**Hand-over note: drive kit for home-built carts**

The customer makes gears and small gearboxes, and sells drive parts by catalogue to smallholders, farm workshops and technical schools. Their buyers weld their own skid-steer carts and then can't find anything to drive them. They want a complete four-wheel electric drive axle kit: 48 V, 2 x 800 W, with 800 W for each side of the cart. Volume is 1,000 kits a year.

**The cart**
- It weighs 300 kg laden, with a wheelbase of 1.25 m and a track of 1.0 m. On rough ground half the weight can land on one wheel.
- Frames are home-welded. A wheel's mount may sit 20 mm out lengthwise, and mounts at mid-frame up to 50 mm above the wheel centres. All are drilled for M8.
- Tyres are the 5.00-12 field pattern that the customer stocks (562 mm across, 4.00B x 12 rim). Hubs must take ordinary 4 x 100 wheels with M12 x 1.5 fixings and a 60 mm centre.

**What it must do**
- Run at 6 to 8 km/h on the flat.
- Climb 8 degrees of grass, laden, for as long as the battery lasts.
- Turn on the spot on grass, laden.
- Keep 150 mm of ground clearance under the drive.
- Be steered by someone walking nearby, with no cable to the cart. If that link drops, or the owner's stop button is pressed, the cart must start braking within a second.

**Other limits**
- The whole kit, wheels included, stays under 110 kg.
- The electrics are to be IP41.
- The owner supplies frame, battery (48 V, 100 A peak), fuses, main switch and stop button.

**Their shop**
They hob and mill gears and harden them, but have no bevel-gear generator and no lapping machine.

---

**What a skid turn asks for**

I start with the pulls. Up 8 degrees, 300 kg needs 300 x 9.81 x sin 8 = 410 N, and rolling on grass at 6 % adds about 175 N: 585 N, continuously. Turning on the spot is harder, because all four tyres scrub sideways. With a side friction of 0.4, each side must push 0.4 x 2,943 x 1.25 / (2 x 1.0) = 736 N, plus 88 N of rolling: 824 N a side, or 116 N m at each wheel.

For speed, a 562 mm tyre at 7 km/h turns at 66 rpm. A compact 800 W motor runs at about 3,200 rpm, so I need nearly 49:1.

Four hub motors would be the tidiest layout. But an air gap 200 mm across and 50 mm long, at 20 kPa of shear, gives 2π x 0.1² x 0.05 x 20,000 = 63 N m, about half of what the turn needs. Chains from one motor a side could carry the load, but a frame 20 mm out needs a tensioner on every run, and the chains would hang in the grass. I choose one inboard geared motor a side, with a cardan shaft forward and another back to a right-angle gearbox at each wheel.

**Where the reduction sits**

If all 49:1 sat in the middle, each shaft would carry 137 N m at peak. With 5:1 at the wheel it carries 27.5 N m. The weakest section is the 6.1 mm cross hole through the 20 mm spline, and there the stress is 56 MPa instead of 280.

The central gearbox makes the remaining 9.76:1 in two helical stages, 17:47 at module 1.25 and 17:60 at module 2. One stage would need a wheel over 200 mm across; the larger of my two is 129 mm. At 800 W the output gives 23 N m at 328 rpm. At the controller's 50 A I count on 55 N m.

Front and rear wheels on one side never roll quite equally, so a solid shaft would wind up. An open differential inside the 60-tooth gear cures that. It also shares the torque equally, which is why I can size each shaft for half of 55 N m. The price is that a side with one wheel in the air loses its drive, and its motor's braking too. That stays open: the customer must say whether the cart has to drive on then, which would take differential locks.

All these gears are 16MnCr5, case-hardened. The two case halves are die-cast A380, split across the output, with splash oil inside. The carrier halves are cast ductile iron.

**The motor**

I buy a frameless brushless set, 110 mm across with a 40 mm stack, and build it into a finned 6063 extrusion between two die-cast shields. The aluminium grows away from the stator as it warms, so the shrink fit can't be trusted hot and a 4 mm pin holds the stator too. The front bearing takes the helical pinion's thrust both ways. The other two float. A fan on the rotor blows along the fins; it does little at crawling speed, so long pulls at 50 A must be limited by a thermistor at the coils.

**Bevels without a bevel machine**

A 5:1 worm would avoid bevels, but at 85 % against about 97 % it cuts the continuous pull from 720 N to 630 N, too near the 585 N needed. Spiral bevels need the generator that this shop lacks. So I use straight bevels, 9:45 at module 3. The crown wheel has flat flanks that a plain V cutter can mill, and the pinion's flank is worked out to roll on them. That flank and the differential's four bevels are curved, so before release they need a CNC milling trial or a forger. After hardening they are tumbled, not lapped, so contact is set with shims: one behind the pinion's head and two in the crown's stack.

At peak the pinion's teeth see 27.5 / 0.0121 = 2,270 N. Its inner 6004 bearing carries about 1.6 kN at the rated 800 W: (9.9 / 1.6)³ is some 240 million turns, or 12,000 hours.

The crown sits on one side of the pinion at one end of the line and on the other side at the far end, so both wheels roll the same way. One hub shaft with two keyseats for the crown serves both.

The wheel's centre plane lies on the hub face, 49 mm outside the middle of the outer 6206. For the shaft I take 1,500 N on one wheel and a skid on concrete at 0.7, so 1,050 N acts sideways at 281 mm. At the hub's keyseat the bending moment is 339 N m, which gives 270 MPa, and the axle nut's pull adds 65. That needs 42CrMo4. The wheel's loads alone put 5.3 kN on the outer bearing, or 7.8 kN with the whole tooth force on top, against a static rating of 11.2 kN.

The wheel case is gravity die-cast A356; its dome and cap are die-cast A380. The hub is ductile iron.

**A frame that isn't square**

At a 1.25 m wheelbase each shaft is 311 mm between crosses. The splined bar stays fully engaged from 291 to 340 mm. An axle 20 mm out, with the motors 50 mm high, needs 291 to 335 mm. The joints then work at about 10 degrees, where an ear's corner reaches 15 mm toward a throat 22 mm deep. The two shaft yokes are in phase, so speed ripple cancels while the end shafts stay parallel.

The crosses are bought 15 x 40 kits. The end yokes are forged C45; the shaft yokes, tube, sleeve and bar are S355 because they are welded.

**Power, radio and leads**

Each side has its own controller, with two 100 V transistors per switch. At 25 A each, the four that conduct make about 20 W when hot, and an aluminium bar takes this to the extruded case. One 12 mm cable carries the three phases and six thin wires to each motor, by way of a terminal block and a keyed plug. On their own the blocks and plugs miss IP41, and a home-welded frame may not offer them a covered place. So they go in a lidded ABS box of 240 x 160 mm, where two blocks and four plugs side by side take 2 x 68 + 4 x 17 = 204 mm of the 235 inside. The leads lie in slit grommets, so no plug has to pass through a hole. From a plug in the middle it is 80 - 17 = 63 mm to the outside of the box, and the model's nearer lead from plug to signal box is only about 65 mm long, so before release both of the signal box's leads must be made 200 mm longer. A small ABS box holds the receiver and a mixer that turns two sticks into commands for both sides. The stop button opens a thin key wire to each controller, so it never breaks motor current.

**Putting it together**

The differential and countershaft go into the motor's case half, the other half closes over dowels, and the finished motor slides in from its own side. In the wheel gearbox the hub shaft goes in from the dome's side and the pinion from the neck, so the pinion's head must pass the 39 mm throat; it is 34.6 mm across. The owner bolts up central units and wheel gearboxes, and the sliding shafts take up the error. A wheel gearbox comes off by itself, drawing its shaft apart. A central unit doesn't: from 311 mm a shaft shortens by only 28 mm, and its yokes sit 33 mm deep on their splines, so unless the frame lets the unit slide lengthwise, a wheel gearbox has to come off first. The phase blocks' screws pass through the floor of their box into the frame; then the leads are laid in and the lid goes on.

**Against the hand-over note**

Speed is met: 3,200 / 48.8 = 65.6 rpm, or 6.9 km/h. The climb is met by calculation: 2 x 23 x 5 x 0.88 / 0.281 = 720 N against 585 N. The motor's temperature on a long climb is to be tested.

Turning on the spot is to be tested. The peak gives 55 x 5 x 0.88 / 0.281 = 861 N a side against 824 N, which is thin. If it fails, a higher ratio can trade speed, down to 6 km/h, for 15 % more pull. On dry concrete a laden cart won't turn on the spot.

Half the weight on one wheel is met by calculation at the hub bearings and, for a single overload, at the hub shaft: 335 MPa against a yield of at least 650 when quenched and tempered. Its fatigue at the keyseat and the 25 mm step is still to be worked out, and may ask for a thicker shaft; the wheel case and the wheel disc are to be load-tested. Ground clearance is met: with the neck level, the wheel gearbox's lugs reach 97 mm below the axle, which leaves 184 mm before the tyre squashes. Frame error is met, but thinly: 291 mm is the very end of full engagement, with 8 mm left before the sleeve meets the yoke, and 335 mm has 5 mm to spare. Tyre (562 mm), 4 x 100 hub (M12 x 1.5, 59.8 mm spigot) and M8 mounting are met; the central units have M8 threads and the wheel gearboxes long M8 bolts.

Mass is estimated at 102 kg: 99 kg of pieces, 40 kg of it wheels, and about 3 kg of leads and oil. That leaves 8 kg for the brakes asked for below, and is still to be weighed. A thousand kits a year take 4,000 bevel pairs for the wheels and 8,000 differential bevels; the shop's hours for them aren't worked out yet. The radio steers the cart without a cable; braking on a lost link or an open stop circuit is to be timed. With a wheel in the air on each side the motors can't brake, so the new wheel brakes must stop the cart too. IP41 is to be tested on the controllers, signal box, motors, those brakes, and the lidded box with its blocks, plugs and leads in place.

Holding a parked cart is missed. The motors are the only brake. They slow the cart but don't hold it, so a cart parked on a slope needs a chock. A forgotten chock could get someone run over, so before release each wheel gearbox must get a spring-applied brake that holds the cart without power; on the motors, the open differentials would defeat it with a wheel in the air. On 8 degrees the hold takes 410 x 0.281 = 115 N m; if only two wheels grip, that is 58 N m at each hub, or 11.5 N m at its pinion; stopping the cart there takes more. Still to be worked out are the brake's place on the gearbox, its feed and release from the controllers, and a mass within 2 kg a wheel. The model doesn't have these brakes.

design.py (build123d, millimetres) builds the pieces and their assembly, and ends with product, the parts list, where each made piece names the folder of its shop programs. Its other words: bodies: what moves as one, the first standing still; joins: how the copies of a body hold; joints: a tree, each at 0 in the pose drawn; loops: pins that close a linkage; couples: gears, screws, belts and cables; cables: drawn only; order: each copy with the way it comes from, and how far; show: about six seconds of the product at work; stands: false if it is held, hung or bolted down; mounted: what a wall, door or bench holds; part_of: the larger machine; yearly: how many are made in a year; spec: the ratings, loads, sizes and flows of such a product; drives: what moves each axis. Part 1 of 4:

FILE: design.py
"""48 V, 2 x 800 W four-wheel drive kit: two drive lines, each a geared motor with differential, two cardan shafts and two bevel wheel gearboxes."""

import math
from functools import cache

from build123d import *


def sin(a):
    return math.sin(math.radians(a))


def cos(a):
    return math.cos(math.radians(a))


def tan(a):
    return math.tan(math.radians(a))


def polar(r, *angles, at=(0, 0)):
    return [(at[0] + r * cos(a), at[1] + r * sin(a)) for a in angles]


def ring(r, count, first=0):
    return polar(r, *[first + 360 * k / count for k in range(count)])


# In a list of corners a third number rounds that corner, or, if negative, chamfers it.
CENTRE = [(0, 0)]
DRAFT, CORE_DRAFT, FORGE_DRAFT = 1.5, 2, 5
CAST_STOCK = 0.6
BEARINGS = {"6004": (20, 42, 12), "6005": (25, 47, 12), "6006": (30, 55, 13), "6201": (12, 32, 10), "6202": (15, 35, 11), "6203": (17, 40, 12), "6206": (30, 62, 16)}
SEAL_W = 7
K6 = 0.006  # on the radius of a bearing's seat
TIGHT_BORE = {size: BEARINGS[size][1] - 0.015 for size in ("6005", "6201", "6206")}  # M7 in aluminium; a ring that a cover closes over slides in H7
LEAD_IN = 0.8  # chamfer at the mouth of each bearing's, seal's and stator's seat
SHIM = 0.5  # picked from 0.1 to 1 at assembly, for 0.05 of end play and for the bevels' contact and backlash

# Wheel: z along its axle from the centre plane, the hub's side up
RIM_T, DISC_T = 2, 3.5
RIM_LINE = [(120, 1), (133, 1, 6.5), (134, 24, 5.5), (149, 27.5, 5.5), (151.1, 51.7, 5.5), (164.5, 52, 5.5), (166, 57.5)]  # rim standard 4.00B x 12: 304 across, 101.5 between flanges, seats 20 wide
DISC_LINE = [(30, -DISC_T / 2), (77, -DISC_T / 2, 12), (88, -14, 10), (101, -14, 10), (116, 4.5, 8), (130.45, 6.5, 7), (131.05, 19.5)]
BOSS_LINE = [(0, -2.5 - DISC_T / 2), (10.3, -2.5 - DISC_T / 2, 5.5), (14.3, -DISC_T / 2, 5.5), (17, -DISC_T / 2)]  # each nut's seat stands 2.5 off the hub, and springs
WHEEL_PCD, WHEEL_BORE, WHEEL_HOLE, NUT_CONE, NUT_SEAT = 100, 60, 13, 30, 3.3  # wheel standard 4 x 100, M12 x 1.5 with 60 degree seats: 80 N m put 300 MPa on a seat of 89 mm2
SEAT_Z = BOSS_LINE[0][1] - DISC_T / 2
WHEEL_STUDS = ring(WHEEL_PCD / 2, 4)
CREASE_R, CREASE_FROM, CREASE_SLOPE = 20, 52, 13
VALVE_HOLE, VALVE_Z = 11.5, 13  # for the inner tube's valve
TYRE_R, TYRE_W, LUGS = 281, 126, 15  # tyre 5.00-12, R-1 tread
CARCASS = [(168, 52), (171, 56.5), (208, 63, 90), (254, 55, 34), (267, 18, 50), (267, -18, 50)]
TYRE_WALL, BEAD_Z, BEAD_GRIP = 5, 37, 0.4  # the bead is stretched onto its 5 degree seat
SIDE_RIBS = [(177, 57.4), (220, 60.6)]  # the rim's guard, and the ring at the lugs' feet
TREAD = [(224, 56.5), (228, TYRE_W / 2), (266, TYRE_W / 2), (273, 57), (278.5, 34), (TYRE_R, 10), (TYRE_R, -18)]
LUG_PLAN = [(-49, -8), (-26, -15), (-5, 14), (14, 27), (14, 72), (-14, 72), (-14, 42), (-24, 33)]

# Splines of the drive line
SPLINE_M, SPLINE_TEETH, SPLINE_BACKLASH, SPLINE_BORE, SPLINE_NECK = 1, 18, 0.05, 16, 15.4
SPLINE_D = SPLINE_M * (SPLINE_TEETH + 2)
RUN_OUT = 9.5

# Universal joints: z from the cross's centre, the hub toward -z, the ears on x; cross kit 15 x 40
CUP_D, CUP_FROM, CUP_TO, CUP_SEAL, TRUNNION_D, TRUNNION_TO, CROSS_ARM_D = 15, 9, 20, 3, 9, 17.5, 11
EAR_GAP, EAR_R, YOKE_R, THROAT, THROAT_R = 25, 11, 24, 22, 8  # the ears enclose the cups' needles
RELIEF_D, RELIEF_DEEP = 12, 4.5  # in each ear's tip, where no torque bears, to swing the cross in
CUP_GROOVE = (15.7, 1.1)  # DIN 472 15 x 1
END_HUB_D, END_YOKE_L, YOKE_PIN_Z, YOKE_PIN_D = 32, 56, 40, 6.1  # the hole takes a spring pin of 6 at the stub, an M6 bolt at the wheel
TUBE_D, TUBE_WALL, SHAFT_HUB_L, SPIGOT_L = 30, 2.5, 33, 7
TUBE_BORE = TUBE_D - 2 * TUBE_WALL
TUBE_L, SLEEVE_L, BAR_FROM, BAR_SPLINE, BAR_TO = 174, 36, 28, 48, 140  # the bar's spline slides in the sleeve, and the closed tube holds its grease

# Wheel gearbox: z along the hub from the pinion's axis, x along the neck
BOX_R, BOX_SPLIT, BOX_BAND, BOX_PILOT_R = 85, -28, 8, 79
BOX_BOLTS, BOX_LUG_R, DOME_LUG_Z = ring(92, 5, 36), 9.5, -36
DOME_Z, CAP_R, CAP_T, CAP_SCREWS = -62, 62, 4, ring(50, 6, 30)
HUB_SEAT, HUB_SEAL_D, HUB_LAND_D, NOSE_Z = 41, 52, 47, 66  # inner faces of the two 6206 at +-41
HUB_STOP = HUB_SEAT + BEARINGS["6206"][2]
NECK_IN, NECK_END, NECK_ROOT_R, NECK_R, NECK_THROAT = 69.5, 132, 38, 27.5, 39
NECK_PANEL, NECK_PANEL_W = [(94, 37), (116, 32.5)], 28  # the raised flat on each side
PINION_SEATS, PINION_SEAL, PINION_SEAL_D, BOX_CROSS = (72, 104), 124, 47, 190
PINION_CLIP = PINION_SEATS[1] + BEARINGS["6004"][2] + SHIM
BOX_PLUGS, BOX_PLUG_Z = (72, -72), -11  # whichever way up it is mounted, the upper hole fills and vents and the lower one drains
WHEEL_FACE, DRUM_R, DRUM_FROM, HUB_FLANGE_T, HUB_BORE = 98, 65, 55, 9, 25
TRACK_D, HUB_FROM = 40, NOSE_Z + 2  # the seal runs on a ground sleeve between bearing and hub
HUB_NUT_Z, AXLE_WASHER, AXLE_THREAD, AXLE_END = 104, (17, 40, 6), 107, 132
CROWN_KEY_Z, HUB_KEY_Z, CROWN_FROM, AXLE_RING, AXLE_STEP = 27.5, 85, 15, 3, 64  # an O-ring on the step keeps oil from the hub's keyway
BEVEL_M, BEVEL_TEETH, CROWN_TEETH, BEVEL_FACE, BEVEL_BACKLASH = 3, 9, 45, 14, 0.15
BEVEL_ADDENDUM, BEVEL_DEDENDUM, CROWN_ADDENDUM = 1.3, 0.95, 0.55  # in modules, long and short: contact ratio 1.3, and 0.6 or more under every tip
BEVEL_CONE = math.degrees(math.atan2(BEVEL_TEETH, CROWN_TEETH))
BEVEL_R = BEVEL_M * math.hypot(BEVEL_TEETH, CROWN_TEETH) / 2
VEE_FLANK, VEE_SLOPE, CROWN_ROOT_R = 22.5, BEVEL_CONE + 5.6, 1  # the crown's flanks are flat, as on a form-cut wheel: pressure angle, and the line where they would meet

# Central gearbox and motor: z along the drive line from the split, the motor at -z; x toward the motor's axis
FIRST, SECOND = (1.25, 17, 47, 41.5), (2, 17, 60, 80)  # module, pinion, wheel and centre distance of the helical stages
GEAR_BACKLASH = 0.08
COUNTER_X, MOTOR_X = SECOND[3], SECOND[3] + FIRST[3]
CASE_R, CASE_WALL, OUTPUT_Z, OUTPUT_R, CASE_CROSS = 71, 4, 62, 44, 124
CASE_LUG_R, CASE_LUG_H = 7, 14
CASE_SCREWS, CASE_DOWELS = polar(75.5, 50, 93, 137, 180, -137, -93, -50), polar(75.5, 71, -71)
MOTOR_SCREWS = polar(41, 35, 90, -90, -35)
CASE_MOUNTS = ring(36.5, 4, 45)  # M8 for the frame's brackets
CARRIER_SEAT, CARRIER_END, STUB_SEAL_D, STUB_LAND_D, STUB_SEAL = 38, 54, 35, 31, OUTPUT_Z - SEAL_W
COUNTER_SEATS, TIP_SEAT, FIRST_Z, FIRST_W, FINAL_W = (-24, 40), 40, 30, 16, 20
GEAR_ROOM_Z, MOTOR_FACE, MOTOR_PILOT = 40, -50, 46
BREATHER, FILLER = (67, 50.5, 14), (94, 44.5, 14)
LEVEL = (90, -29, 48)  # with the motor raised 25 degrees the oil stands 7 over the output's axis, and the counter gear dips 5
PLUG_PROUD = 2.2  # a taper thread is tight after six turns
DRAIN = (75, -115, 9)  # radius, angle and z: at the bottom of the sump
WEB_T, CARRIER_R, CARRIER_BALL, CARRIER_FLANGE_T, CARRIER_BOLTS = 12.1, 51.5, 33.5, 6, ring(45, 6, 30)
OIL_HOLES, OIL_HOLE_D = ring(27, 4, 45), 10  # through each bell of the carrier
DIFF_M, SPIDER_TEETH, SIDE_TEETH, DIFF_FACE, DIFF_ANGLE, DIFF_BACKLASH = 4, 9, 13, 10, 27, 0.35
DIFF_R = DIFF_M * math.hypot(SPIDER_TEETH, SIDE_TEETH) / 2
SPIDER_BACK, SIDE_FRONT, SIDE_BACK, SIDE_END, SIDE_HUB_D, THRUST_T = 29.5, 14.6, 24, 33, 28, 1
CROSS_PIN_D, CROSS_PIN_L = 12, 76
SHELL_FROM, SHELL_TO, SHELL_R, FIN_R, FINS = -162, -62, 58.5, 64, 36
STATOR_D, SHELL_LAND = 110, 108
SHELL_BORE = STATOR_D - 0.09  # shrunk on, which centres the stator; the grip is gone at 90 C, so a pin holds it
STATOR_PIN = (4, 8)  # through the shell, in line with the lead, into the back of a tooth
TIE_ANGLE, LEAD_ANGLE, LEAD_Z, LEAD_HOLE = 10, -35, -150, 16
TIE_SCREWS = ring(60, 4, TIE_ANGLE)
STACK_FROM, STACK_L, STATOR_BORE, SLOTS, POLES, ROTOR_BORE, COIL_END = -132, 40, 63, 12, 10, 22, 10
FRONT_SEAT, REAR_SEAT, REAR_Z, MOTOR_SEAL, WAVE_GAP = -67, -166, -172, -52, 1.5  # the front bearing locates the rotor, the other two float
FAN_Z, FAN_HUB_L, FAN_R, FAN_BORE, FAN_FLAT, BLADES = -180, 13.8, 54, 15, 6.3, 9
COWL_FROM, COWL_KNEE, COWL_END, COWL_R, COWL_END_R, COWL_T, COWL_SCREW_Z = -161, -200, -220, 68, 53, 2.5, -167
COWL_SCREWS, COWL_LUG_R = [TIE_ANGLE + 45 + 90 * k for k in range(4)], 65
COWL_BAND, COWL_RIBS = -188, [a + b for a in COWL_SCREWS for b in (30, 60)]  # the step behind the rim, and two short ribs between each two screws
COWL_VENTS, VENT_D = [p for k in range(1, 5) for p in ring(2 + 10 * k, 6 * k)], 6.5
BOARD_T = 1.6
HALL_Z, HALL_R, HALL_ARC, HALL_SOCKET = STACK_FROM - COIL_END - 2 - BOARD_T, (25, 47), 50, (34.5, 0)
SENSOR_R, SENSOR_ANGLES = 28.5, [120 / (POLES / 2) * k for k in (-1, 0, 1)]  # 120 electrical degrees apart
HALL_SCREWS, HALL_HOLE = polar(43.5, 45, -45), 2.5  # into two posts that stand in the stator's slots

# Controller: x along it from the cable end, z from the floor
CONTROL_L, CONTROL_W, CONTROL_H, CONTROL_WALL, PLATE_T = 208, 114, 58, 2, 1.5
CONTROL_MID, CONTROL_TOP = PLATE_T + CONTROL_H / 2, PLATE_T + CONTROL_H
PORTS, PORT_D = [(y, CONTROL_MID + z) for y, z in ((51.5, 23.5), (0, 25), (-51.5, 23.5), (-53, 0), (-51.5, -23.5), (51.5, -23.5), (53, 0))], 2.8
WINDOW, WINDOW_R, FOOT_W, FOOT_L, FOOT_HOLE, PLATE_HOLE = (66, 16), 4, 50, 18, 6.6, 3.8
PCB_X, PCB_L, PCB_W, PCB_Z = 2, 204, 109, 12.7
BAR_X, BAR_L, BAR_Y, BAR_T, BAR_Z, PAD_T = 48, 156, -22, 10, 17.5, 0.3
BAR_SCREWS, BAND_W, BAND_H = [(x, BAR_Y) for x in (62, 97, 132)], 12, 0.6  # on a raised band along the top
FET_X, FET_Z, FET_Y = [BAR_X + 9 + 12.5 * k for k in range(12)], 31, BAR_Y + BAR_T / 2 + PAD_T
FET_LEAD_Y, FET_PITCH, FET_TAB, BUSH_T = FET_Y + 2.7, 2.54, 1.3, 1
GRIP = 0.9  # a grommet's hole as a share of its cable
BULK_CAPACITORS = [(76 + 33 * k, 18) for k in range(4)]
WIRES = {"yellow": (-27, 5), "green": (-20, 5), "blue": (-13, 5), "red": (-3, 5.5), "black": (7, 5.5), "key": (14, 2), "hall": (20, 4), "signal": (27, 4)}  # place across the grommet, and diameter
PADS = {"yellow": (176, -47), "green": (126, -40), "blue": (76, -33), "red": (24, -3), "black": (24, 9), "key": (22, 18), "hall": (36, 28), "signal": (36, 42)}  # where they end on the board

# Signal box: about its middle, z from the floor
SIGNAL_L, SIGNAL_W, SIGNAL_H, SIGNAL_T = 100, 150, 40, 2.5
SIGNAL_SCREWS, SIGNAL_POST = [(x, y) for x in (-39, 39) for y in (-64, 64)], 17
SIGNAL_FLANGE, SIGNAL_NOTCHES, SIGNAL_LEAD_Z = (128, 126), (-21, 21), 6  # over its two fixing flanges, and their length
SIGNAL_HOLES = [(x, y) for x in (-57, 57) for y in (-50, 50)]
MIXER_L, MIXER_W, MIXER_X, MIXER_Z = 56, 76, 0, 10
MIXER_SCREWS = [(x, y) for x in (-24, 24) for y in (-34, 34)]
MIXER_SOCKETS, MIXER_RADIO = [(-17, y) for y in SIGNAL_NOTCHES], (0, 28)
CARTON = (280, 190, 85)

# Junction box, for both phase blocks and all four plugs: about its middle, z from the floor
JUNCTION_L, JUNCTION_W, JUNCTION_H, JUNCTION_T = 240, 160, 47, 2.5
JUNCTION_SCREWS = [(x, y) for x in (-112, 112) for y in (-72, 72)]
JUNCTION_HOLES = [(x, 0) for x in (-109, -51, 51, 109)]  # under the blocks' own, so that the same screws hold box and blocks to the frame
JUNCTION_LID_T, JUNCTION_OVERHANG, JUNCTION_EDGE = 3, 4.5, 4  # the lid's edge sheds drips clear of the grommets
ENTRY_X, ENTRY_W, ENTRY_DEEP, ENTRY_DROP = (-58, 58), 50, 20, 12  # notches in the rim of both long walls, and the leads' depth below it
PHASE_ENTRY, MOTOR_ENTRY = [(-18, 5), (-9, 5), (0, 5), (9, 4), (18, 4)], [(-9, 12), (12, 4)]  # place and diameter of the leads from a controller, and from a motor and the signal box

LINES = [((-9, -4, 77), -3, 25), ((13, 686, 77), -3, 25)]  # central gearboxes: place, heading, rise of the motor
BOXES = [((-601, 2, 88.4), (-1, 15, 106), "A", 123), ((600, -3, 86.8), (179, 14, -102), "B", 12), ((-598, 768, 85.7), (-11, 15, -104), "B", 0), ((639, 644, 101.9), (168, 8, 0), "A", -41)]  # with kind and turn of the hub
FREE_ENDS = [(-255, 240, -50), (-210, 715, 50), (-305, 640, 60), (-515, 330, -100), (-450, 270, -95), (-515, 655, 65)]  # plus, minus and key of each controller
YOKE_TURNS = [20, 60]
TYRE_TURNS = [(0, 0, 0), (0, 0, 0), (180, 0, 11), (180, 0, 3)]  # the far side's tyres are fitted the other way round, so that all chevrons point ahead
WHEELS = [(-552, -422, -5), (693, -419, -46), (-469, 1165, 14), (425, 1038, 48)]
CONTROLLERS, SIGNAL_AT, CARTON_AT = [(182, 224, 3), (142, 541, 3)], (210, 376, 4), (552, 400, 5)
TERMINALS = [(34, 205, 90), (-20, 530, 90)]
PLUGS = [(42, 272, -10), (-104, 488, -10), (88, 330, 60), (72, 488, -80)]
JUNCTION_AT = (70, -260, 4)  # shown closed and empty; the owner puts blocks and plugs in it on the frame


def rounded(points, closed=True):
    """The corners with their radii and chamfers worked out: (point, centre of the arc that ends there, or None)."""
    out = []
    for k, corner in enumerate(points):
        p, size = Vector(*corner[:2]), corner[2] if len(corner) > 2 else 0
        if not size or not closed and k in (0, len(points) - 1):
            out.append((p, None))
            continue
        a, b = ((Vector(*points[i % len(points)][:2]) - p).normalized() for i in (k - 1, k + 1))
        half = a.get_angle(b) / 2
        reach = size / tan(half) if size > 0 else -size
        out += [(p + a * reach, None), (p + b * reach, p + (a + b).normalized() * (size / sin(half)) if size > 0 else None)]
    return out


def outline(points, plane=Plane.XY):
    """A sketch through the corners."""
    path = rounded(points)
    with BuildSketch(plane) as sketch:
        with BuildLine():
            for (a, _), (b, centre) in zip(path, path[1:] + path[:1]):
                if centre is not None:
                    ThreePointArc(a, centre + ((a + b) / 2 - centre).normalized() * (a - centre).length, b)
                elif (b - a).length > 1e-6:
                    Line(a, b)
        make_face()
    return sketch.sketch


def section(points):
    """Half a section (r, z), to be revolved about z."""
    return outline(points, Plane.XZ)


def beside(line, gap):
    """The corners of a line that runs gap to the left of this one."""
    out = []
    for k, corner in enumerate(line):
        ways = [(Vector(*b[:2]) - Vector(*a[:2])).normalized() for a, b in zip(line[max(k - 1, 0):k + 1], line[max(k, 1):k + 2])]
        way = (ways[0] + ways[-1]).normalized()
        p = Vector(*corner[:2]) + Vector(-way.Y, way.X) * (gap / way.dot(ways[0]))
        out.append((p.X, p.Y, corner[2] - math.copysign(1, ways[0].cross(ways[-1]).Z) * gap) if len(corner) > 2 else (p.X, p.Y))
    return out


def sheet(line, t):
    return beside(line, t / 2) + beside(line, -t / 2)[::-1]


def discs(points, r, z):
    with BuildSketch(Plane.XY.offset(z)) as sketch:
        with Locations(*points):
            Circle(r)
    return sketch.sketch


def plan(length, width, r, z):
    with BuildSketch(Plane.XY.offset(z)) as sketch:
        RectangleRounded(length, width, r)
    return sketch.sketch


def lugs(points, r, z, length, toward=(0, 0)):
    """Round-ended tongues from the points toward a middle."""
    with BuildSketch(Plane.XY.offset(z)) as sketch:
        for p in points:
            way = (Vector(*toward) - Vector(*p)).normalized()
            with Locations(Vector(*p) + way * length / 2):
                SlotCenterToCenter(length, 2 * r, rotation=math.degrees(math.atan2(way.Y, way.X)))
    return sketch.sketch


def pear(x0, r0, x1, r1, z):
    """Two circles on x, joined by their tangents."""
    a = math.degrees(math.acos((r0 - r1) / (x1 - x0)))
    big, small = polar(r0, a, 180, -a, at=(x0, 0)), polar(r1, -a, 0, a, at=(x1, 0))
    with BuildSketch(Plane.XY.offset(z)) as sketch:
        with BuildLine():
            ThreePointArc(*big)
            Line(big[2], small[0])
            ThreePointArc(*small)
            Line(small[2], big[0])
        make_face()
    return sketch.sketch


def bore(points, d, z0, z1):
    """Cuts plain holes along z in the part being built."""
    extrude(discs(points, d / 2, min(z0, z1)), amount=abs(z1 - z0), mode=Mode.SUBTRACT)


def seat_profile(d, mouth, floor):
    """Lead-in and wall of a seat."""
    way = math.copysign(1, floor - mouth)
    return [(d / 2 + LEAD_IN + 0.5, mouth - 0.5 * way), (d / 2, mouth + LEAD_IN * way), (d / 2, floor)]


def bore_seat(at, d, mouth, floor):
    """Cuts a bearing's or seal's seat along z in the part being built."""
    wall = seat_profile(d, mouth, floor)
    add(Pos(*at[0]) * turned([(0, wall[0][1]), *wall, (0, floor)]), mode=Mode.SUBTRACT)


TAP_DRILL = {3: 2.5, 4: 3.3, 5: 4.2, 6: 5, 8: 6.8, 10: 9, 12: 10.5}


def tapped(d, depth, drilled):
    """A blind tapped hole that goes down from z = 0."""
    r = TAP_DRILL[d] / 2
    with BuildPart() as hole:
        revolve(section([(0, 0), (d / 2, 0), (d / 2, -depth), (r, -depth), (r, -drilled), (0, -drilled - r / tan(59))]), Axis.Z)
    return hole.part


def facing(at, way):
    """A place whose z points along way."""
    return Plane(at, z_dir=way).location


def radial(r, angle, z):
    return Rot(0, 0, angle) * Pos(r, 0, z) * Rot(0, 90, 0)


def keyseat(width, length, floor, z):
    """Cuts a DIN 6885 keyseat on +x."""
    with BuildSketch(Plane.YZ.offset(floor)) as seat:
        with Locations((0, z)):
            SlotOverall(length, width, rotation=90)
    extrude(seat.sketch, amount=width, mode=Mode.SUBTRACT)


def keyway(width, to, z0, z1):
    """Cuts a broached keyway on +x."""
    extrude(outline([(0, -width / 2), (to, -width / 2), (to, width / 2), (0, width / 2)], Plane.XY.offset(z0)), amount=z1 - z0, mode=Mode.SUBTRACT)


def toothed(flank, teeth, z, root_bulge=None):
    """A wheel's outline from one flank, (radius, half the tooth's angle) from root to tip; the first tooth stands on +x."""
    with BuildSketch(Plane.XY.offset(z)) as sketch:
        with BuildLine():
            for k in range(teeth):
                a, b = 360 * k / teeth, 360 * (k + 1) / teeth
                up, down = ([polar(r, a + side * half)[0] for r, half in flank] for side in (-1, 1))
                for points in (up, down):
                    ThreePointArc(*points) if len(points) == 3 else Spline(*points)
                ThreePointArc(up[-1], *polar(flank[-1][0], a), down[-1])
                ThreePointArc(down[0], *polar(root_bulge or flank[0][0], (a + b) / 2), *polar(flank[0][0], b - flank[0][1]))
        make_face()
    return sketch.sketch


def involute(module, teeth, helix, backlash, radii):
    """(radius, half the tooth's angle) of a 20 degree involute tooth; radii in modules from the pitch circle."""
    pitch, angle = module * teeth / 2 / cos(helix), math.atan(tan(20) / cos(helix))
    inv = lambda a: math.tan(a) - a
    at_pitch = math.pi / 2 / teeth - backlash / 2 / pitch + inv(angle)
    return [(r, math.degrees(at_pitch - inv(math.acos(min(pitch * math.cos(angle) / r, 1))))) for r in (pitch + k * module for k in radii)]


def helix_of(stage):
    return math.degrees(math.acos(stage[0] * (stage[1] + stage[2]) / 2 / stage[3]))


def tip_radius(stage, wheel):
    return stage[0] * (stage[1 + wheel] / 2 / cos(helix_of(stage)) + 1)


def helical(stage, wheel, hand, z0, z1):
    """A solid helical gear; half way along, a tooth stands on +x."""
    module, teeth, helix = stage[0], stage[1 + wheel], helix_of(stage)
    flank = involute(module, teeth, helix, GEAR_BACKLASH, (-1.25, -0.95, -0.6, -0.25, 0.15, 0.6, 1))
    twist = hand * math.degrees((z1 - z0) * 2 * sin(helix) / (module * teeth))
    return Solid.extrude_linear_with_rotation(toothed(flank, teeth, z0).face().rotate(Axis.Z, -twist / 2), (0, 0, z0), (0, 0, z1 - z0), twist)


def under_teeth(profile, stage, wheel):
    """The turned profile without the collar that the teeth are cut in."""
    tip = tip_radius(stage, wheel)
    return [(tip - 2.4 * stage[0], p[1]) if p[0] == tip else p for p in profile]


def hob_spline(z0, z1):
    flank = involute(SPLINE_M, SPLINE_TEETH, 0, SPLINE_BACKLASH, (-1.25, 0, 1.1))
    extrude(discs(CENTRE, SPLINE_D, z0) - toothed(flank, SPLINE_TEETH, z0), amount=z1 - z0, dir=(0, 0, 1), mode=Mode.SUBTRACT)


SPLINE_FLANK = involute(SPLINE_M, SPLINE_TEETH, 0, -0.4, [-1.2]) + involute(SPLINE_M, SPLINE_TEETH, 0, -0.1, (-0.3, 0.4, 1.15))  # its tips clear the hob's fillets
SPLINE_HOLE = [polar(r, 360 * k / SPLINE_TEETH + side * half)[0] for k in range(SPLINE_TEETH) for side in (-1, 1) for r, half in SPLINE_FLANK[::-side]]


def broach_spline(z0, z1):
    extrude(outline(SPLINE_HOLE, Plane.XY.offset(z0)), amount=z1 - z0, dir=(0, 0, 1), mode=Mode.SUBTRACT)


def cross_hole(d, z, length):
    """Cuts a hole along x through the axis."""
    with BuildSketch(Plane.YZ) as hole:
        with Locations((0, z)):
            Circle(d / 2)
    extrude(hole.sketch, amount=length / 2, both=True, mode=Mode.SUBTRACT)


def tooth_cone(flank, teeth, z0, z1, root_bulge=None):
    """Bevel teeth that run to an apex at the origin; the flank is given at z = 1."""
    with BuildPart() as cone:
        loft([toothed([(r * z, half) for r, half in flank], teeth, z, root_bulge and root_bulge * z) for z in (z0, z1)], ruled=True)
    return cone.part


def on_cone(distance, angle):
    return distance * sin(angle), distance * cos(angle)


def turned(profile):
    with BuildPart() as piece:
        revolve(section(profile), Axis.Z)
    return piece.part


# ---------------------------------------------------------------- wheel
def make_inner_rim():  # the rim is two pressed halves welded in its well
    with BuildPart() as rim:
        revolve(section(sheet(RIM_LINE, RIM_T)), Axis.Z)
        split(bisect_by=Plane.XY.offset(RIM_LINE[-1][1] - 0.3), keep=Keep.BOTTOM)
    return rim.part


def make_outer_rim():
    with BuildPart() as rim:
        add(make_inner_rim())
        with Locations(radial(RIM_LINE[1][0], 0, VALVE_Z)):
            Cylinder(VALVE_HOLE / 2, 12, mode=Mode.SUBTRACT)
    return rim.part


def disc_former(side):
    """All that lies under the disc's upper (1) or lower (-1) face."""
    line = beside(DISC_LINE, side * DISC_T / 2)
    with BuildPart() as former:
        revolve(section([(0, line[0][1]), *line[1:], (150, line[-1][1]), (150, -40), (0, -40)]), Axis.Z)
        with Locations(*[Rot(0, 0, 45 + 90 * k) * Pos(CREASE_FROM, 0, 0) * Rot(0, 90 + CREASE_SLOPE, 0) * Pos(-CREASE_R, 0, 13) for k in range(4)]):
            Cylinder(CREASE_R + (1 - side) * DISC_T / 2, 52, mode=Mode.SUBTRACT)
        with Locations(*WHEEL_STUDS):
            add(turned([*beside(BOSS_LINE, side * DISC_T / 2), (BOSS_LINE[-1][0], 5), (0, 5)]), mode=Mode.SUBTRACT)
    return former.part


def make_wheel_disc():
    with BuildPart() as disc:
        add(disc_former(1))
        add(disc_former(-1), mode=Mode.SUBTRACT)
        extrude(discs(CENTRE, beside(DISC_LINE, -DISC_T / 2)[-1][0], -30), amount=30 + DISC_LINE[-1][1] - 0.2, mode=Mode.INTERSECT)
        bore(CENTRE, WHEEL_BORE, -10, 10)
        bore(WHEEL_STUDS, WHEEL_HOLE, SEAT_Z, 0)
        with Locations(*[(*p, SEAT_Z) for p in WHEEL_STUDS]):
            Cone(WHEEL_HOLE / 2 + NUT_SEAT * tan(NUT_CONE), WHEEL_HOLE / 2, NUT_SEAT, align=(Align.CENTER, Align.CENTER, Align.MIN), mode=Mode.SUBTRACT)
    return disc.part


RIM_SEAT = beside(RIM_LINE, -RIM_T / 2)
TYRE_INSIDE = [(161, BEAD_Z), *beside([(176, 55), *CARCASS[2:]], -TYRE_WALL)[:-1]]


def both_sides(line):
    return [*line, *[(p[0], -p[1], *p[2:]) for p in line[::-1]]]


def make_tyre():
    heel = (RIM_SEAT[4][0] - BEAD_GRIP, *RIM_SEAT[4][1:])
    side = [(heel[0] - (heel[1] - BEAD_Z) * tan(5), BEAD_Z), heel, (heel[0] + 7.5, heel[1] + 0.15), *CARCASS[:-1]]
    with BuildPart() as lug:
        extrude(outline(LUG_PLAN, Plane.YZ.offset(216)), amount=72, dir=(1, 0, 0), taper=4.5)
        revolve(section([*TREAD, (260, -18), (260, 18), (244, 44)]), Axis.Z, mode=Mode.INTERSECT)
        with Locations((246, 0, TYRE_W / 2)):
            Box(24, 4, 3, mode=Mode.SUBTRACT)
    other = mirror(lug.part, Plane.XY)
    with BuildPart() as tyre:
        revolve(section(both_sides(side)), Axis.Z)
        for r, z in SIDE_RIBS:
            revolve(section(both_sides([(r - 2.5, z - 1.5), (r - 0.7, z + 1.4), (r + 0.7, z + 1.4), (r + 2.5, z - 1.5)])), Axis.Z)
        add([Rot(0, 0, 360 * (k + half + 0.3) / LUGS) * bar for k in range(LUGS) for half, bar in ((0, lug.part), (0.5, other))])
        revolve(section(both_sides([(140, BEAD_Z), *TYRE_INSIDE])), Axis.Z, mode=Mode.SUBTRACT)
    return tyre.part


def make_valve():  # the inner tube's; its rubber foot grips the rim's hole. The tube itself is left undrawn in the tyre
    with BuildPart() as valve:
        revolve(section([(0, 4), (7, 4, 2), (7, 0.9), (VALVE_HOLE / 2 + 0.3, 0.9), (VALVE_HOLE / 2 + 0.3, -0.9), (7, -0.9), (5, -8), (4, -17), (0, -17)]), Axis.Z)
        with Locations((9, 0, -13)):
            Cylinder(3.5, 22, rotation=(0, 90, 0))
    return valve.part


# ---------------------------------------------------------------- cardan shaft
def yoke_forging(hub_d, length, stock):
    with BuildPart() as yoke:
        revolve(section([(0, 14), (YOKE_R, 14), (YOKE_R, -21, 14), (hub_d / 2 - 2, -33), (0, -33)]), Axis.Z)
        with BuildSketch(Plane.YZ) as ears:
            Circle(EAR_R)
            Rectangle(2 * EAR_R, 40, align=(Align.CENTER, Align.MAX))
        extrude(ears.sketch, amount=30, both=True, mode=Mode.INTERSECT)
        revolve(section([(0, -THROAT + stock), (hub_d / 2 - 6 - 2 * stock, -THROAT + stock), (hub_d / 2, -THROAT - 3, 3), (hub_d / 2, -length - 4), (0, -length - 4)]), Axis.Z)
        extrude(outline([(-20, -length), (0, -length - 20 * tan(FORGE_DRAFT)), (20, -length), (20, -70), (-20, -70)], Plane.YZ), amount=20, both=True, mode=Mode.SUBTRACT)
        half = EAR_GAP / 2 - stock
        throat = outline([(-half, 20), (-half, -THROAT + stock, THROAT_R), (half, -THROAT + stock, THROAT_R), (half, 20)], Plane.XZ)
        for way in (1, -1):
            extrude(throat, amount=18, dir=(0, way, 0), taper=-FORGE_DRAFT if stock else 0, mode=Mode.SUBTRACT)
    return yoke.part


RELIEFS = polar(EAR_GAP / 2 + RELIEF_DEEP - RELIEF_D / 2, 0, 180)


def bore_ears():
    cross_hole(CUP_D, 0, 60)
    bore(RELIEFS, RELIEF_D, 0, EAR_R + 1)
    with Locations(*[Pos(x * (CUP_TO + CUP_GROOVE[1] / 2), 0, 0) * Rot(0, 90, 0) for x in (1, -1)]):
        Cylinder(CUP_GROOVE[0] / 2, CUP_GROOVE[1], mode=Mode.SUBTRACT)


END_YOKE_BORE = [(0, -THROAT + 1), (SPLINE_BORE / 2, -THROAT + 1), (SPLINE_BORE / 2, -END_YOKE_L + 3), (SPLINE_D / 2 + 1, -END_YOKE_L), (20, -END_YOKE_L), (20, -70), (0, -70)]
SPIGOT_END = SHAFT_HUB_L + SPIGOT_L
SHAFT_YOKE_SPIGOT = [(SPLINE_NECK / 2 + 0.05, -SPIGOT_END), (TUBE_BORE / 2 - 0.1, -SPIGOT_END, -0.5), (TUBE_BORE / 2 - 0.1, -SHAFT_HUB_L), (20, -SHAFT_HUB_L)]


def make_end_yoke():
    with BuildPart() as yoke:
        add(yoke_forging(END_HUB_D, END_YOKE_L + 1, 0))
        bore_ears()
        revolve(section(END_YOKE_BORE), Axis.Z, mode=Mode.SUBTRACT)
        broach_spline(-END_YOKE_L, -THROAT + 2)
        cross_hole(YOKE_PIN_D, -YOKE_PIN_Z, 40)
    return yoke.part


def make_shaft_yoke():
    with BuildPart() as yoke:
        add(yoke_forging(TUBE_D, SPIGOT_END + 1, 0))
        bore_ears()
        revolve(section([(0, -BAR_FROM + 0.5), (SHAFT_YOKE_SPIGOT[0][0], -BAR_FROM + 0.5), *SHAFT_YOKE_SPIGOT, (20, -70), (0, -70)]), Axis.Z, mode=Mode.SUBTRACT)
    return yoke.part


def make_cross():
    arm = [(0, TRUNNION_TO), (TRUNNION_D / 2, TRUNNION_TO, -0.6), (TRUNNION_D / 2, CUP_FROM - 0.3), (CROSS_ARM_D / 2, CUP_FROM - 0.3), (CROSS_ARM_D / 2, 1)]
    with BuildPart() as cross:
        for turn in (Rot(0, 90, 0), Rot(90, 0, 0)):
            add(turn * turned([*arm, *[(p[0], -p[1], *p[2:]) for p in arm[::-1]]]))
        Sphere(7)
    return cross.part


def make_cup():  # the seal at its mouth stands clear of the ear
    r, mouth = CUP_D / 2 + 0.02, CUP_FROM + CUP_SEAL
    return turned([(0, CUP_TO), (r, CUP_TO, -0.4), (r, mouth, -0.3), (6.5, mouth), (6, CUP_FROM), (TRUNNION_D / 2 + 0.02, CUP_FROM), (TRUNNION_D / 2 + 0.02, TRUNNION_TO + 0.03), (0, TRUNNION_TO + 0.03)])


def make_cardan_tube():
    return turned([(TUBE_BORE / 2, 0), (TUBE_D / 2, 0), (TUBE_D / 2, TUBE_L), (TUBE_BORE / 2, TUBE_L)])


SLEEVE = [(SPLINE_BORE / 2, -SPIGOT_L), (TUBE_BORE / 2 - 0.1, -SPIGOT_L, -0.5), (TUBE_BORE / 2 - 0.1, 0), (TUBE_D / 2, 0, -1), (TUBE_D / 2, SLEEVE_L, -2), (SPLINE_BORE / 2, SLEEVE_L, -1)]
SLIDE_BAR = [(0, BAR_FROM), (SPLINE_NECK / 2, BAR_FROM, -0.5), (SPLINE_NECK / 2, BAR_SPLINE - 2), (SPLINE_D / 2, BAR_SPLINE), (SPLINE_D / 2, BAR_TO, -1.5), (0, BAR_TO)]


def make_spline_sleeve():
    with BuildPart() as sleeve:
        revolve(section(SLEEVE), Axis.Z)
        broach_spline(-SPIGOT_L, SLEEVE_L)
    return sleeve.part


def make_slide_bar():
    with BuildPart() as bar:
        revolve(section(SLIDE_BAR), Axis.Z)
        hob_spline(BAR_SPLINE - 3, BAR_TO)
    return bar.part


def spline_end(cross):
    """A shaft's end from its seal track to the throat of the yoke whose cross lies there."""
    start, end = cross - END_YOKE_L - 1, cross - THROAT - 1
    return [(SPLINE_D / 2, start - 2), (SPLINE_NECK / 2, start + 1, 1), (SPLINE_NECK / 2, start + RUN_OUT, 1), (SPLINE_D / 2, start + RUN_OUT + 2), (SPLINE_D / 2, end, -1.5), (0, end)]


def spline_span(cross):
    return cross - END_YOKE_L - 2 + RUN_OUT, cross - THROAT - 1


# ---------------------------------------------------------------- wheel gearbox
@cache
def wheel_case_casting():
    low = BOX_SPLIT - 1
    with BuildPart() as case:
        revolve(section([(0, low), (BOX_R - 1, low), (BOX_R, 0), (BOX_R - 0.2, 6, 1.2), (82.2, 7, 1.2), (65, 51, 5), (37.5, 52, 4), (36.5, NOSE_Z + 1), (0, NOSE_Z + 1)]), Axis.Z)
        for z in (low, BOX_BAND):
            extrude(lugs(BOX_BOLTS, BOX_LUG_R, 0, 12), amount=z, taper=CORE_DRAFT)
        with BuildPart(mode=Mode.PRIVATE) as neck:
            revolve(outline([(60, 0), (60, NECK_ROOT_R - 4), (84, NECK_ROOT_R), (118, NECK_R + 3), (121, NECK_R), (NECK_END + 1, NECK_R), (NECK_END + 1, 0)]), Axis.X)
            extrude(outline([(90, -22, 4), (126, -21, 4), (126, 21, 4), (90, 22, 4)]), amount=low, taper=4, dir=(0, 0, 1))
            for way in (1, -1):
                extrude(outline([*NECK_PANEL, *[(x, -y) for x, y in NECK_PANEL[::-1]]]), amount=NECK_PANEL_W / 2, dir=(0, 0, way), taper=3)
            split(bisect_by=Plane.XY.offset(low), keep=Keep.TOP)
        add(neck.part)
        revolve(section([(0, low - 1), (BOX_PILOT_R - 0.8, low - 1), (76.8, 8, 10), (61.5, 45.5, 4), (38, 46.5, 4), (37, HUB_SEAT - 1, 1), (29.5, HUB_SEAT - 1), (29, HUB_STOP - 1), (HUB_LAND_D / 2, HUB_STOP - 1), (HUB_LAND_D / 2 - 0.4, NOSE_Z + 2), (0, NOSE_Z + 2)]), Axis.Z, mode=Mode.SUBTRACT)
        with BuildPart(mode=Mode.PRIVATE) as shoulder:  # for the pinion's bearing
            extrude(outline([(-23, low + 3.5), (23, low + 3.5), (26, 30), (-26, 30)], Plane.YZ.offset(50)), amount=40, dir=(1, 0, 0))
            revolve(section([(NECK_IN + 1.5, low), (80, low), (80, 6), (NECK_IN - 1, 31)]), Axis.Z, mode=Mode.INTERSECT)
        add(shoulder.part)
        revolve(outline(NECK_CORE), Axis.X, mode=Mode.SUBTRACT)
    return case.part


NECK_CORE = [(PINION_SEATS[0] + 3, 0), (PINION_SEATS[0] + 3, 18, 2), (NECK_END + 1, 20), (NECK_END + 1, 0)]
NECK_BORE = BEARINGS["6004"][1]
NECK_GROOVE = (44.5, 1.85)  # DIN 472 42 x 1.75


def make_wheel_case():
    with BuildPart() as case:
        add(wheel_case_casting())
        bore(CENTRE, 300, BOX_SPLIT - 5, BOX_SPLIT)
        bore(CENTRE, 2 * BOX_PILOT_R, BOX_SPLIT, BOX_SPLIT + 3.5)
        bore_seat(CENTRE, TIGHT_BORE["6206"], HUB_SEAT - 1, HUB_STOP)
        bore_seat(CENTRE, HUB_SEAL_D, NOSE_Z, NOSE_Z - SEAL_W)
        bore(CENTRE, 80, NOSE_Z, NOSE_Z + 2)
        r, groove = NECK_BORE / 2, NECK_GROOVE[0] / 2
        revolve(outline([(60, 0), (60, NECK_THROAT / 2), (PINION_SEATS[0], NECK_THROAT / 2), (PINION_SEATS[0], r), (PINION_CLIP, r), (PINION_CLIP, groove), (PINION_CLIP + NECK_GROOVE[1], groove),
                         (PINION_CLIP + NECK_GROOVE[1], r), (PINION_SEAL, r, -LEAD_IN), (PINION_SEAL, PINION_SEAL_D / 2), (NECK_END, PINION_SEAL_D / 2, -LEAD_IN), (NECK_END, 32), (NECK_END + 3, 32), (NECK_END + 3, 0)]), Axis.X, mode=Mode.SUBTRACT)
        bore(BOX_BOLTS, 8.5, BOX_SPLIT, BOX_BAND + 1)
        with Locations(*[radial(BOX_R - 4, a, BOX_PLUG_Z) for a in BOX_PLUGS]):
            Cylinder(5, 14, mode=Mode.SUBTRACT)
    return case.part


@cache
def dome_casting():
    top, low = BOX_SPLIT + CAST_STOCK, DOME_Z - CAST_STOCK
    with BuildPart() as dome:
        revolve(section([(0, low), (CAP_R + 1, low, 3), (80.5, -41, 12), (BOX_R - 1.3, -34, 3), (BOX_R - 1, top), (BOX_PILOT_R + 0.7, top), (BOX_PILOT_R + 0.5, top + 3), (0, top + 3)]), Axis.Z)
        extrude(lugs(BOX_BOLTS, BOX_LUG_R - 1, top, 12), amount=DOME_LUG_Z - top, taper=CORE_DRAFT)
        revolve(section([(0, top + 4), (76.6, top + 4), (76.2, -39, 10), (60.5, DOME_Z + 4, 4), (36.5, DOME_Z + 4, 2), (35.6, -HUB_SEAT, 1), (30.6, -HUB_SEAT), (29.9, low - 1), (0, low - 1)]), Axis.Z, mode=Mode.SUBTRACT)
        extrude(discs(CAP_SCREWS, 5.5, DOME_Z + 3), amount=12, taper=3)
    return dome.part


DOME_PILOT = [(74, BOX_SPLIT + 3), (BOX_PILOT_R - 0.03, BOX_SPLIT + 3, -0.5), (BOX_PILOT_R - 0.03, BOX_SPLIT), (102, BOX_SPLIT)]
DOME_BORE, CAP_THREAD = BEARINGS["6206"][1], (5, 9, 12)


def make_dome():
    with BuildPart() as dome:
        add(dome_casting())
        revolve(section([*DOME_PILOT, (102, 0), (74, 0)]), Axis.Z, mode=Mode.SUBTRACT)
        bore(CENTRE, 140, DOME_Z - 2, DOME_Z)
        bore_seat(CENTRE, DOME_BORE, -HUB_SEAT, DOME_Z)
        bore(BOX_BOLTS, 8.5, DOME_LUG_Z - 1, BOX_SPLIT)
        with Locations(*[facing((*p, DOME_Z), (0, 0, -1)) for p in CAP_SCREWS]):
            add(tapped(*CAP_THREAD), mode=Mode.SUBTRACT)
    return dome.part


CAP_Z, CAP_TOP = DOME_Z - CAP_T, -HUB_STOP - SHIM
CAP_FACE = [(25, CAP_TOP), (DOME_BORE / 2 - 0.03, CAP_TOP, -0.5), (DOME_BORE / 2 - 0.03, DOME_Z), (CAP_R + 1, DOME_Z)]


def cap_casting():
    z, s = CAP_Z, CAST_STOCK
    return turned([(0, z - 3), (8, z - 3), (9, z - 1.5), (14, z - 1.5), (15, z - 3), (19, z - 3), (20, z - 1.5), (26, z - 1.5), (27, z - 3), (31, z - 3, 1), (33, z, 1), (CAP_R - 0.3, z, 1.5), (CAP_R, DOME_Z + s),
                   (31.8, DOME_Z + s), (31.5, CAP_TOP + s), (27, CAP_TOP + s), (26, z + 2, 2), (0, z + 2)])


def make_bearing_cap():
    with BuildPart() as cap:
        add(cap_casting())
        revolve(section([*CAP_FACE, (CAP_R + 1, -50), (25, -50)]), Axis.Z, mode=Mode.SUBTRACT)
        bore(CAP_SCREWS, 5.5, CAP_Z - 1, DOME_Z)
    return cap.part


HUB_SHAFT = [(0, -HUB_STOP - 5), (19, -HUB_STOP - 5, -1), (19, -HUB_STOP), (14.995, -HUB_STOP), (14.995, AXLE_STEP, -0.5), (HUB_BORE / 2 - 0.01, AXLE_STEP, 0.8), (HUB_BORE / 2 - 0.01, HUB_NUT_Z - 1, -0.8),
             (6.7, HUB_NUT_Z - 1), (6.7, AXLE_THREAD), (8, AXLE_THREAD), (8, AXLE_END, -1.5), (0, AXLE_END)]
CROWN_KEY_L = 22  # shorter than the crown's hub, so that it clears spacer and shim wherever the backlash is set
HUB_KEYSEATS = [(8, CROWN_KEY_L, 11, CROWN_KEY_Z), (8, CROWN_KEY_L, 11, -CROWN_KEY_Z), (8, 32, 8.5, HUB_KEY_Z)]  # the crown's key lies at +z in kind A, at -z in kind B


def make_hub_shaft():
    with BuildPart() as shaft:
        revolve(section(HUB_SHAFT), Axis.Z)
        for seat in HUB_KEYSEATS:
            keyseat(*seat)
    return shaft.part


def tooth_angle(addendum):
    return math.degrees(math.atan(addendum * BEVEL_M / BEVEL_R))


CROWN_TIP, CROWN_BACK = 90 - BEVEL_CONE + tooth_angle(CROWN_ADDENDUM), HUB_SEAT - SHIM  # shims moved from one end of the stack to the other set the backlash
CROWN_BLANK = [(15.01, CROWN_FROM, -0.5), (23, CROWN_FROM), (25, 19, 3), (51, 19, 3), on_cone(BEVEL_R - BEVEL_FACE, CROWN_TIP), on_cone(BEVEL_R, CROWN_TIP), (65, 27, 2), (24, 27, 3), (23, CROWN_BACK - 3, 2), (19.5, CROWN_BACK), (15.01, CROWN_BACK, -0.5)]
CROWN_KEYWAY = (8, 18.3)


def make_crown_wheel():
    lean = Plane((0, 0, 0), x_dir=(0, 1, 0), z_dir=(cos(VEE_SLOPE), 0, sin(VEE_SLOPE))).offset(BEVEL_R - BEVEL_FACE - 4)
    with BuildPart() as gap:
        extrude(outline([(0, 0, CROWN_ROOT_R), (-9.5 * tan(VEE_FLANK), -9.5), (9.5 * tan(VEE_FLANK), -9.5)], lean), amount=BEVEL_FACE + 8, dir=lean.z_dir)
    with BuildPart() as crown:
        revolve(section(CROWN_BLANK), Axis.Z)
        with PolarLocations(0, CROWN_TEETH):
            add(gap.part, mode=Mode.SUBTRACT)
        keyway(*CROWN_KEYWAY, CROWN_FROM, CROWN_BACK)
    return crown.part


def pinion_flank():
    """The flank that rolls on the crown's flat one, as (radius at z = 1, half the tooth's angle), and the radius of the root."""
    pitch_line = Vector(cos(BEVEL_CONE), 0, sin(BEVEL_CONE))
    normal = Vector(0, cos(VEE_FLANK), 0) + Vector(-sin(VEE_SLOPE), 0, cos(VEE_SLOPE)) * sin(VEE_FLANK)
    points = []
    for k in range(-1200, 1200, 2):
        n = normal.rotate(Axis.Z, k / 100)
        c = (pitch_line - n * pitch_line.dot(n)).rotate(Axis.X, k / 100 * CROWN_TEETH / BEVEL_TEETH)
        points.append((math.hypot(c.Y, c.Z) / c.X, math.degrees(math.atan2(c.Y, c.Z) - BEVEL_BACKLASH / BEVEL_M / BEVEL_TEETH)))
    rolling = [p for p in points[points.index(min(points)):] if p[0] < tan(BEVEL_CONE + tooth_angle(BEVEL_ADDENDUM + 0.08))]
    (base, half), step = rolling[0], (rolling[-1][0] - rolling[0][0]) / 6
    flank = [min(rolling, key=lambda p: abs(p[0] - base - k * step)) for k in range(7)]
    return [(base - step / 2, half + 0.1), *flank], tan(BEVEL_CONE - tooth_angle(BEVEL_DEDENDUM))


PINION_TIP = BEVEL_CONE + tooth_angle(BEVEL_ADDENDUM)
PINION_TOE, PINION_HEEL, PINION_BACK = 53.5, 68.5, PINION_SEATS[0] - SHIM  # a shim behind the head sets its distance from the apex
PINION_GROOVE = (19, 1.3)  # DIN 471 20 x 1.2
PINION = [(0, PINION_TOE), (PINION_TOE * tan(PINION_TIP), PINION_TOE), on_cone(BEVEL_R, PINION_TIP), (12.7, PINION_HEEL, 0.8), (12.7, PINION_BACK), (10 + K6, PINION_BACK), (10 + K6, PINION_CLIP),
          (PINION_GROOVE[0] / 2, PINION_CLIP), (PINION_GROOVE[0] / 2, PINION_CLIP + PINION_GROOVE[1]), (10, PINION_CLIP + PINION_GROOVE[1]), *spline_end(BOX_CROSS)]


def make_bevel_pinion():
    flank, root = pinion_flank()
    with BuildPart() as gaps:
        extrude(discs(CENTRE, 25, PINION_TOE - 1), amount=PINION_HEEL - PINION_TOE + 1)
        add(tooth_cone(flank, BEVEL_TEETH, PINION_TOE - 2, PINION_HEEL + 1, root), mode=Mode.SUBTRACT)
    with BuildPart() as pinion:
        revolve(section(PINION), Axis.Z)
        add(gaps.part, mode=Mode.SUBTRACT)
        hob_spline(*spline_span(BOX_CROSS))
        cross_hole(YOKE_PIN_D, BOX_CROSS - YOKE_PIN_Z, 30)
    return pinion.part


def spacer(inside, outside, length):
    return [(inside / 2, 0), (outside / 2, 0, -0.5), (outside / 2, length, -0.5), (inside / 2, length)]


CROWN_SPACER = (30.4, 38, CROWN_BACK + CROWN_FROM)
PINION_SPACER = (20.4, 26, PINION_SEATS[1] - PINION_SEATS[0] - BEARINGS["6004"][2])


def make_crown_spacer():
    return turned(spacer(*CROWN_SPACER))


def make_pinion_spacer():
    return turned(spacer(*PINION_SPACER))


SEAL_SLEEVE = [(15.005, HUB_STOP, -0.5), (TRACK_D / 2, HUB_STOP, -0.5), (TRACK_D / 2, HUB_FROM - 2), (TRACK_D / 2 - 2 * tan(20), HUB_FROM), (15.005, HUB_FROM, -0.5)]


def make_seal_sleeve():
    return turned(SEAL_SLEEVE)


HUB_BACK = WHEEL_FACE - HUB_FLANGE_T
STUD_SEAT_D, STUD_SEAT_DEPTH = 17, 1.5  # a spot face under each wheel stud's head
DRUM_FLOOR = HUB_BACK - STUD_SEAT_DEPTH
HUB_OUTSIDE = [(HUB_BORE / 2, HUB_NUT_Z, -0.5), (WHEEL_BORE / 2 - 0.1, HUB_NUT_Z, -1), (WHEEL_BORE / 2 - 0.1, WHEEL_FACE), (DRUM_R, WHEEL_FACE, -1.5), (DRUM_R, 71), (DRUM_R - 1, 71), (DRUM_R - 1, 69), (DRUM_R, 69), (DRUM_R, DRUM_FROM, -0.5)]
HUB_INSIDE = [(61, DRUM_FROM), (60, DRUM_FLOOR, 1.5), (22.5, DRUM_FLOOR, 3), (21.8, HUB_FROM), (HUB_BORE / 2, HUB_FROM, -0.5)]
HUB_KEYWAY, STUD_L, STUD_HOLE = (8, 15.8), 30, 12.2


def make_hub():
    with BuildPart() as hub:
        revolve(section(HUB_OUTSIDE + HUB_INSIDE), Axis.Z)
        keyway(*HUB_KEYWAY, HUB_FROM, HUB_NUT_Z)
        bore(WHEEL_STUDS, STUD_SEAT_D, DRUM_FLOOR, HUB_BACK)
        bore(WHEEL_STUDS, STUD_HOLE, HUB_BACK, WHEEL_FACE)
    return hub.part


def make_wheel_stud():
    return turned([(0, -4), (8, -4, -1), (8, 0), (STUD_HOLE / 2 + 0.045, 0), (STUD_HOLE / 2 + 0.045, 8), (6, 9), (6, STUD_L, -1), (0, STUD_L)])


def make_wheel_nut():
    with BuildPart() as nut:
        revolve(section([(6, 0), (WHEEL_HOLE / 2, 0), (11, (11 - WHEEL_HOLE / 2) / tan(NUT_CONE)), (11, 19), (9, 20), (9, 28, 6), (0, 28), (0, 23), (6, 23)]), Axis.Z)
        with BuildSketch():
            RegularPolygon(9.5, 6, major_radius=False)
        extrude(amount=30, mode=Mode.INTERSECT)
    return nut.part


# ---------------------------------------------------------------- central gearbox; each half has its z outward from the split
CARRIER_STOP = CARRIER_SEAT + BEARINGS["6006"][2]
MOTOR_BOLTS = [(MOTOR_X + x, y) for x, y in MOTOR_SCREWS]
COUNTER, MOTOR = [(COUNTER_X, 0)], [(MOTOR_X, 0)]

CASE_POCKETS = [[(42, 3), (42.5, 35), (22.5, 27), (22.5, 5)], [(42.5, -35), (42, -3), (22.5, -5), (22.5, -27)], [(30.5, 37), (30.5, 53), (22.5, 54), (22.5, 36)]]  # radius and angle of their corners
COUNTER_W = BEARINGS["6202"][2]
LEFT_FLOOR = -COUNTER_SEATS[0] - COUNTER_W


def cored(points, d, z0, z1):
    """Cuts the tapered holes that pins of the die leave for bores of diameter d, open at z0."""
    extrude(discs(points, d / 2 - 0.4, z0), amount=z1 - z0, taper=CORE_DRAFT, mode=Mode.SUBTRACT)


@cache
def case_casting(motor_side):
    low, nose, floor = -CAST_STOCK, OUTPUT_Z + CAST_STOCK, LEFT_FLOOR if motor_side else GEAR_ROOM_Z
    with BuildPart() as case:
        revolve(section([(0, low), (CASE_R, low), (CASE_R - 0.5, 16, 4), (59.5, 24, 6), (48, 51, 10), (OUTPUT_R, nose), (0, nose)]), Axis.Z)
        extrude(pear(45, 51, MOTOR_X, 34, low), amount=floor + CASE_WALL - low, taper=DRAFT)
        extrude(lugs(CASE_SCREWS, CASE_LUG_R, low, 8), amount=CASE_LUG_H - low, taper=DRAFT)
        extrude(lugs(CASE_DOWELS, CASE_LUG_R - 1, low, 8), amount=CASE_LUG_H - low, taper=DRAFT)
        extrude(lugs(MOTOR_BOLTS, CASE_LUG_R, low, 8, MOTOR[0]), amount=CASE_LUG_H - low, taper=DRAFT)
        if motor_side:
            top = -MOTOR_FACE + CAST_STOCK
            extrude(discs(COUNTER, 22.5, floor), amount=COUNTER_W + 5, taper=CORE_DRAFT)
            extrude(discs(MOTOR, 26.6, floor), amount=top - floor, taper=DRAFT)
            extrude(discs(MOTOR_BOLTS, CASE_LUG_R - 0.5, floor), amount=top - floor, taper=DRAFT)
            extrude(lugs(MOTOR_BOLTS, 2.5, floor, 16, MOTOR[0]), amount=top - floor - 3, taper=DRAFT)
        else:
            extrude(discs(COUNTER, 22.5, floor + 1), amount=COUNTER_W + 4, taper=CORE_DRAFT)
            extrude(discs(MOTOR, 21, floor + 1), amount=COUNTER_W + 3, taper=CORE_DRAFT)
            extrude(lugs(MOTOR, 6.8, floor + 1, FIRST[3]), amount=COUNTER_W + 2, taper=CORE_DRAFT)
            extrude(discs([LEVEL[:2]], 9, floor + 1), amount=LEVEL[2] - floor - 1, taper=CORE_DRAFT)
            for x, y, z in (BREATHER, FILLER):
                extrude(Pos(x, y + (z - low) * tan(DRAFT) - 7) * plan(18, 14, 1.5, low), amount=z + 9 - low, taper=DRAFT)
            extrude(Rot(0, 0, DRAIN[1]) * Pos(DRAIN[0] - 6.5, 0) * plan(14, 17, 1.5, low), amount=2 * DRAIN[2] - low, taper=DRAFT)
        revolve(section([(0, low - 1), (CASE_R - CASE_WALL, low - 1), (CASE_R - CASE_WALL - 0.6, 14, 3), (55.8, 22, 6), (44, 50.5, 2), (0, 50.5)]), Axis.Z, mode=Mode.SUBTRACT)
        extrude(pear(45, 47, MOTOR_X, 30, low - 1), amount=floor - low + 1, taper=DRAFT, mode=Mode.SUBTRACT)
        extrude(discs(CENTRE, 32.5, 52), amount=CARRIER_SEAT - 52, taper=3)
        extrude(discs(CASE_MOUNTS, 6.2, 52), amount=-10, taper=3)
        cored(CENTRE, BEARINGS["6006"][1], CARRIER_SEAT, CARRIER_STOP - CAST_STOCK)
        cored(CENTRE, 42, CARRIER_STOP - 1, CARRIER_STOP + 1)
        cored(CENTRE, STUB_LAND_D + 0.8, CARRIER_STOP, STUB_SEAL + 1)
        cored(CENTRE, STUB_SEAL_D, nose, STUB_SEAL + CAST_STOCK)
        for corners in CASE_POCKETS:
            for a in (0, 90, 180, 270):
                extrude(outline([(*polar(r, a + b)[0], 1.5) for r, b in corners], Plane.XY.offset(nose)), amount=8, dir=(0, 0, -1), taper=4, mode=Mode.SUBTRACT)
        cored(COUNTER, BEARINGS["6202"][1], floor, floor + COUNTER_W - CAST_STOCK)
        cored(COUNTER, 27, floor + COUNTER_W - 1, floor + COUNTER_W + 1)
        if motor_side:
            cored(MOTOR, 40, floor, top - 6)
            cored(MOTOR, MOTOR_PILOT, top, top - 6.5)
        else:
            cored(MOTOR, BEARINGS["6201"][1], floor, floor + BEARINGS["6201"][2] - CAST_STOCK)
            cored(MOTOR, 24, floor + BEARINGS["6201"][2] - 1, floor + BEARINGS["6201"][2] + 1)
    return case.part


MOUNT_THREAD, DOWEL_TIGHT, DOWEL_FREE = (8, 12, 16), 5.98, 6.02  # the dowels guide the gear case before its bearings enter


def machine_case(floor, dowel, shim):
    """Cuts what both halves share. The shims lie in the motor's half, where their seats centre them."""
    bore(COUNTER, 400, -2, 0)
    bore(CENTRE, 100, OUTPUT_Z, OUTPUT_Z + 2)
    bore_seat(CENTRE, BEARINGS["6006"][1], CARRIER_SEAT, CARRIER_STOP + shim)
    bore_seat(CENTRE, STUB_SEAL_D, OUTPUT_Z, STUB_SEAL)
    bore_seat(COUNTER, BEARINGS["6202"][1], floor, floor + COUNTER_W + shim)
    bore(CASE_DOWELS, dowel, 0, CASE_LUG_H)
    with Locations(*[(*p, OUTPUT_Z) for p in CASE_MOUNTS]):
        add(tapped(*MOUNT_THREAD), mode=Mode.SUBTRACT)


def make_motor_case():
    with BuildPart() as case:
        add(case_casting(True))
        machine_case(LEFT_FLOOR, DOWEL_TIGHT, SHIM)
        bore(MOTOR, 100, -MOTOR_FACE, -MOTOR_FACE + 2)
        bore(MOTOR, MOTOR_PILOT, -MOTOR_FACE - 6.5, -MOTOR_FACE)
        bore(CASE_SCREWS, 6, 0, CASE_LUG_H)
        bore(MOTOR_BOLTS, 6.6, 0, -MOTOR_FACE)
    return case.part


def make_gear_case():
    with BuildPart() as case:
        add(case_casting(False))
        machine_case(GEAR_ROOM_Z, DOWEL_FREE, 0)
        bore_seat(MOTOR, TIGHT_BORE["6201"], TIP_SEAT, TIP_SEAT + BEARINGS["6201"][2])
        bore(CASE_SCREWS + MOTOR_BOLTS, 6.6, 0, CASE_LUG_H)
        bore([LEVEL[:2]], 10, GEAR_ROOM_Z, LEVEL[2])
        with Locations(BREATHER, FILLER):
            Cylinder(5, 20, rotation=(90, 0, 0), mode=Mode.SUBTRACT)
        with Locations(radial(*DRAIN)):
            Cylinder(5, 21, mode=Mode.SUBTRACT)
    return case.part
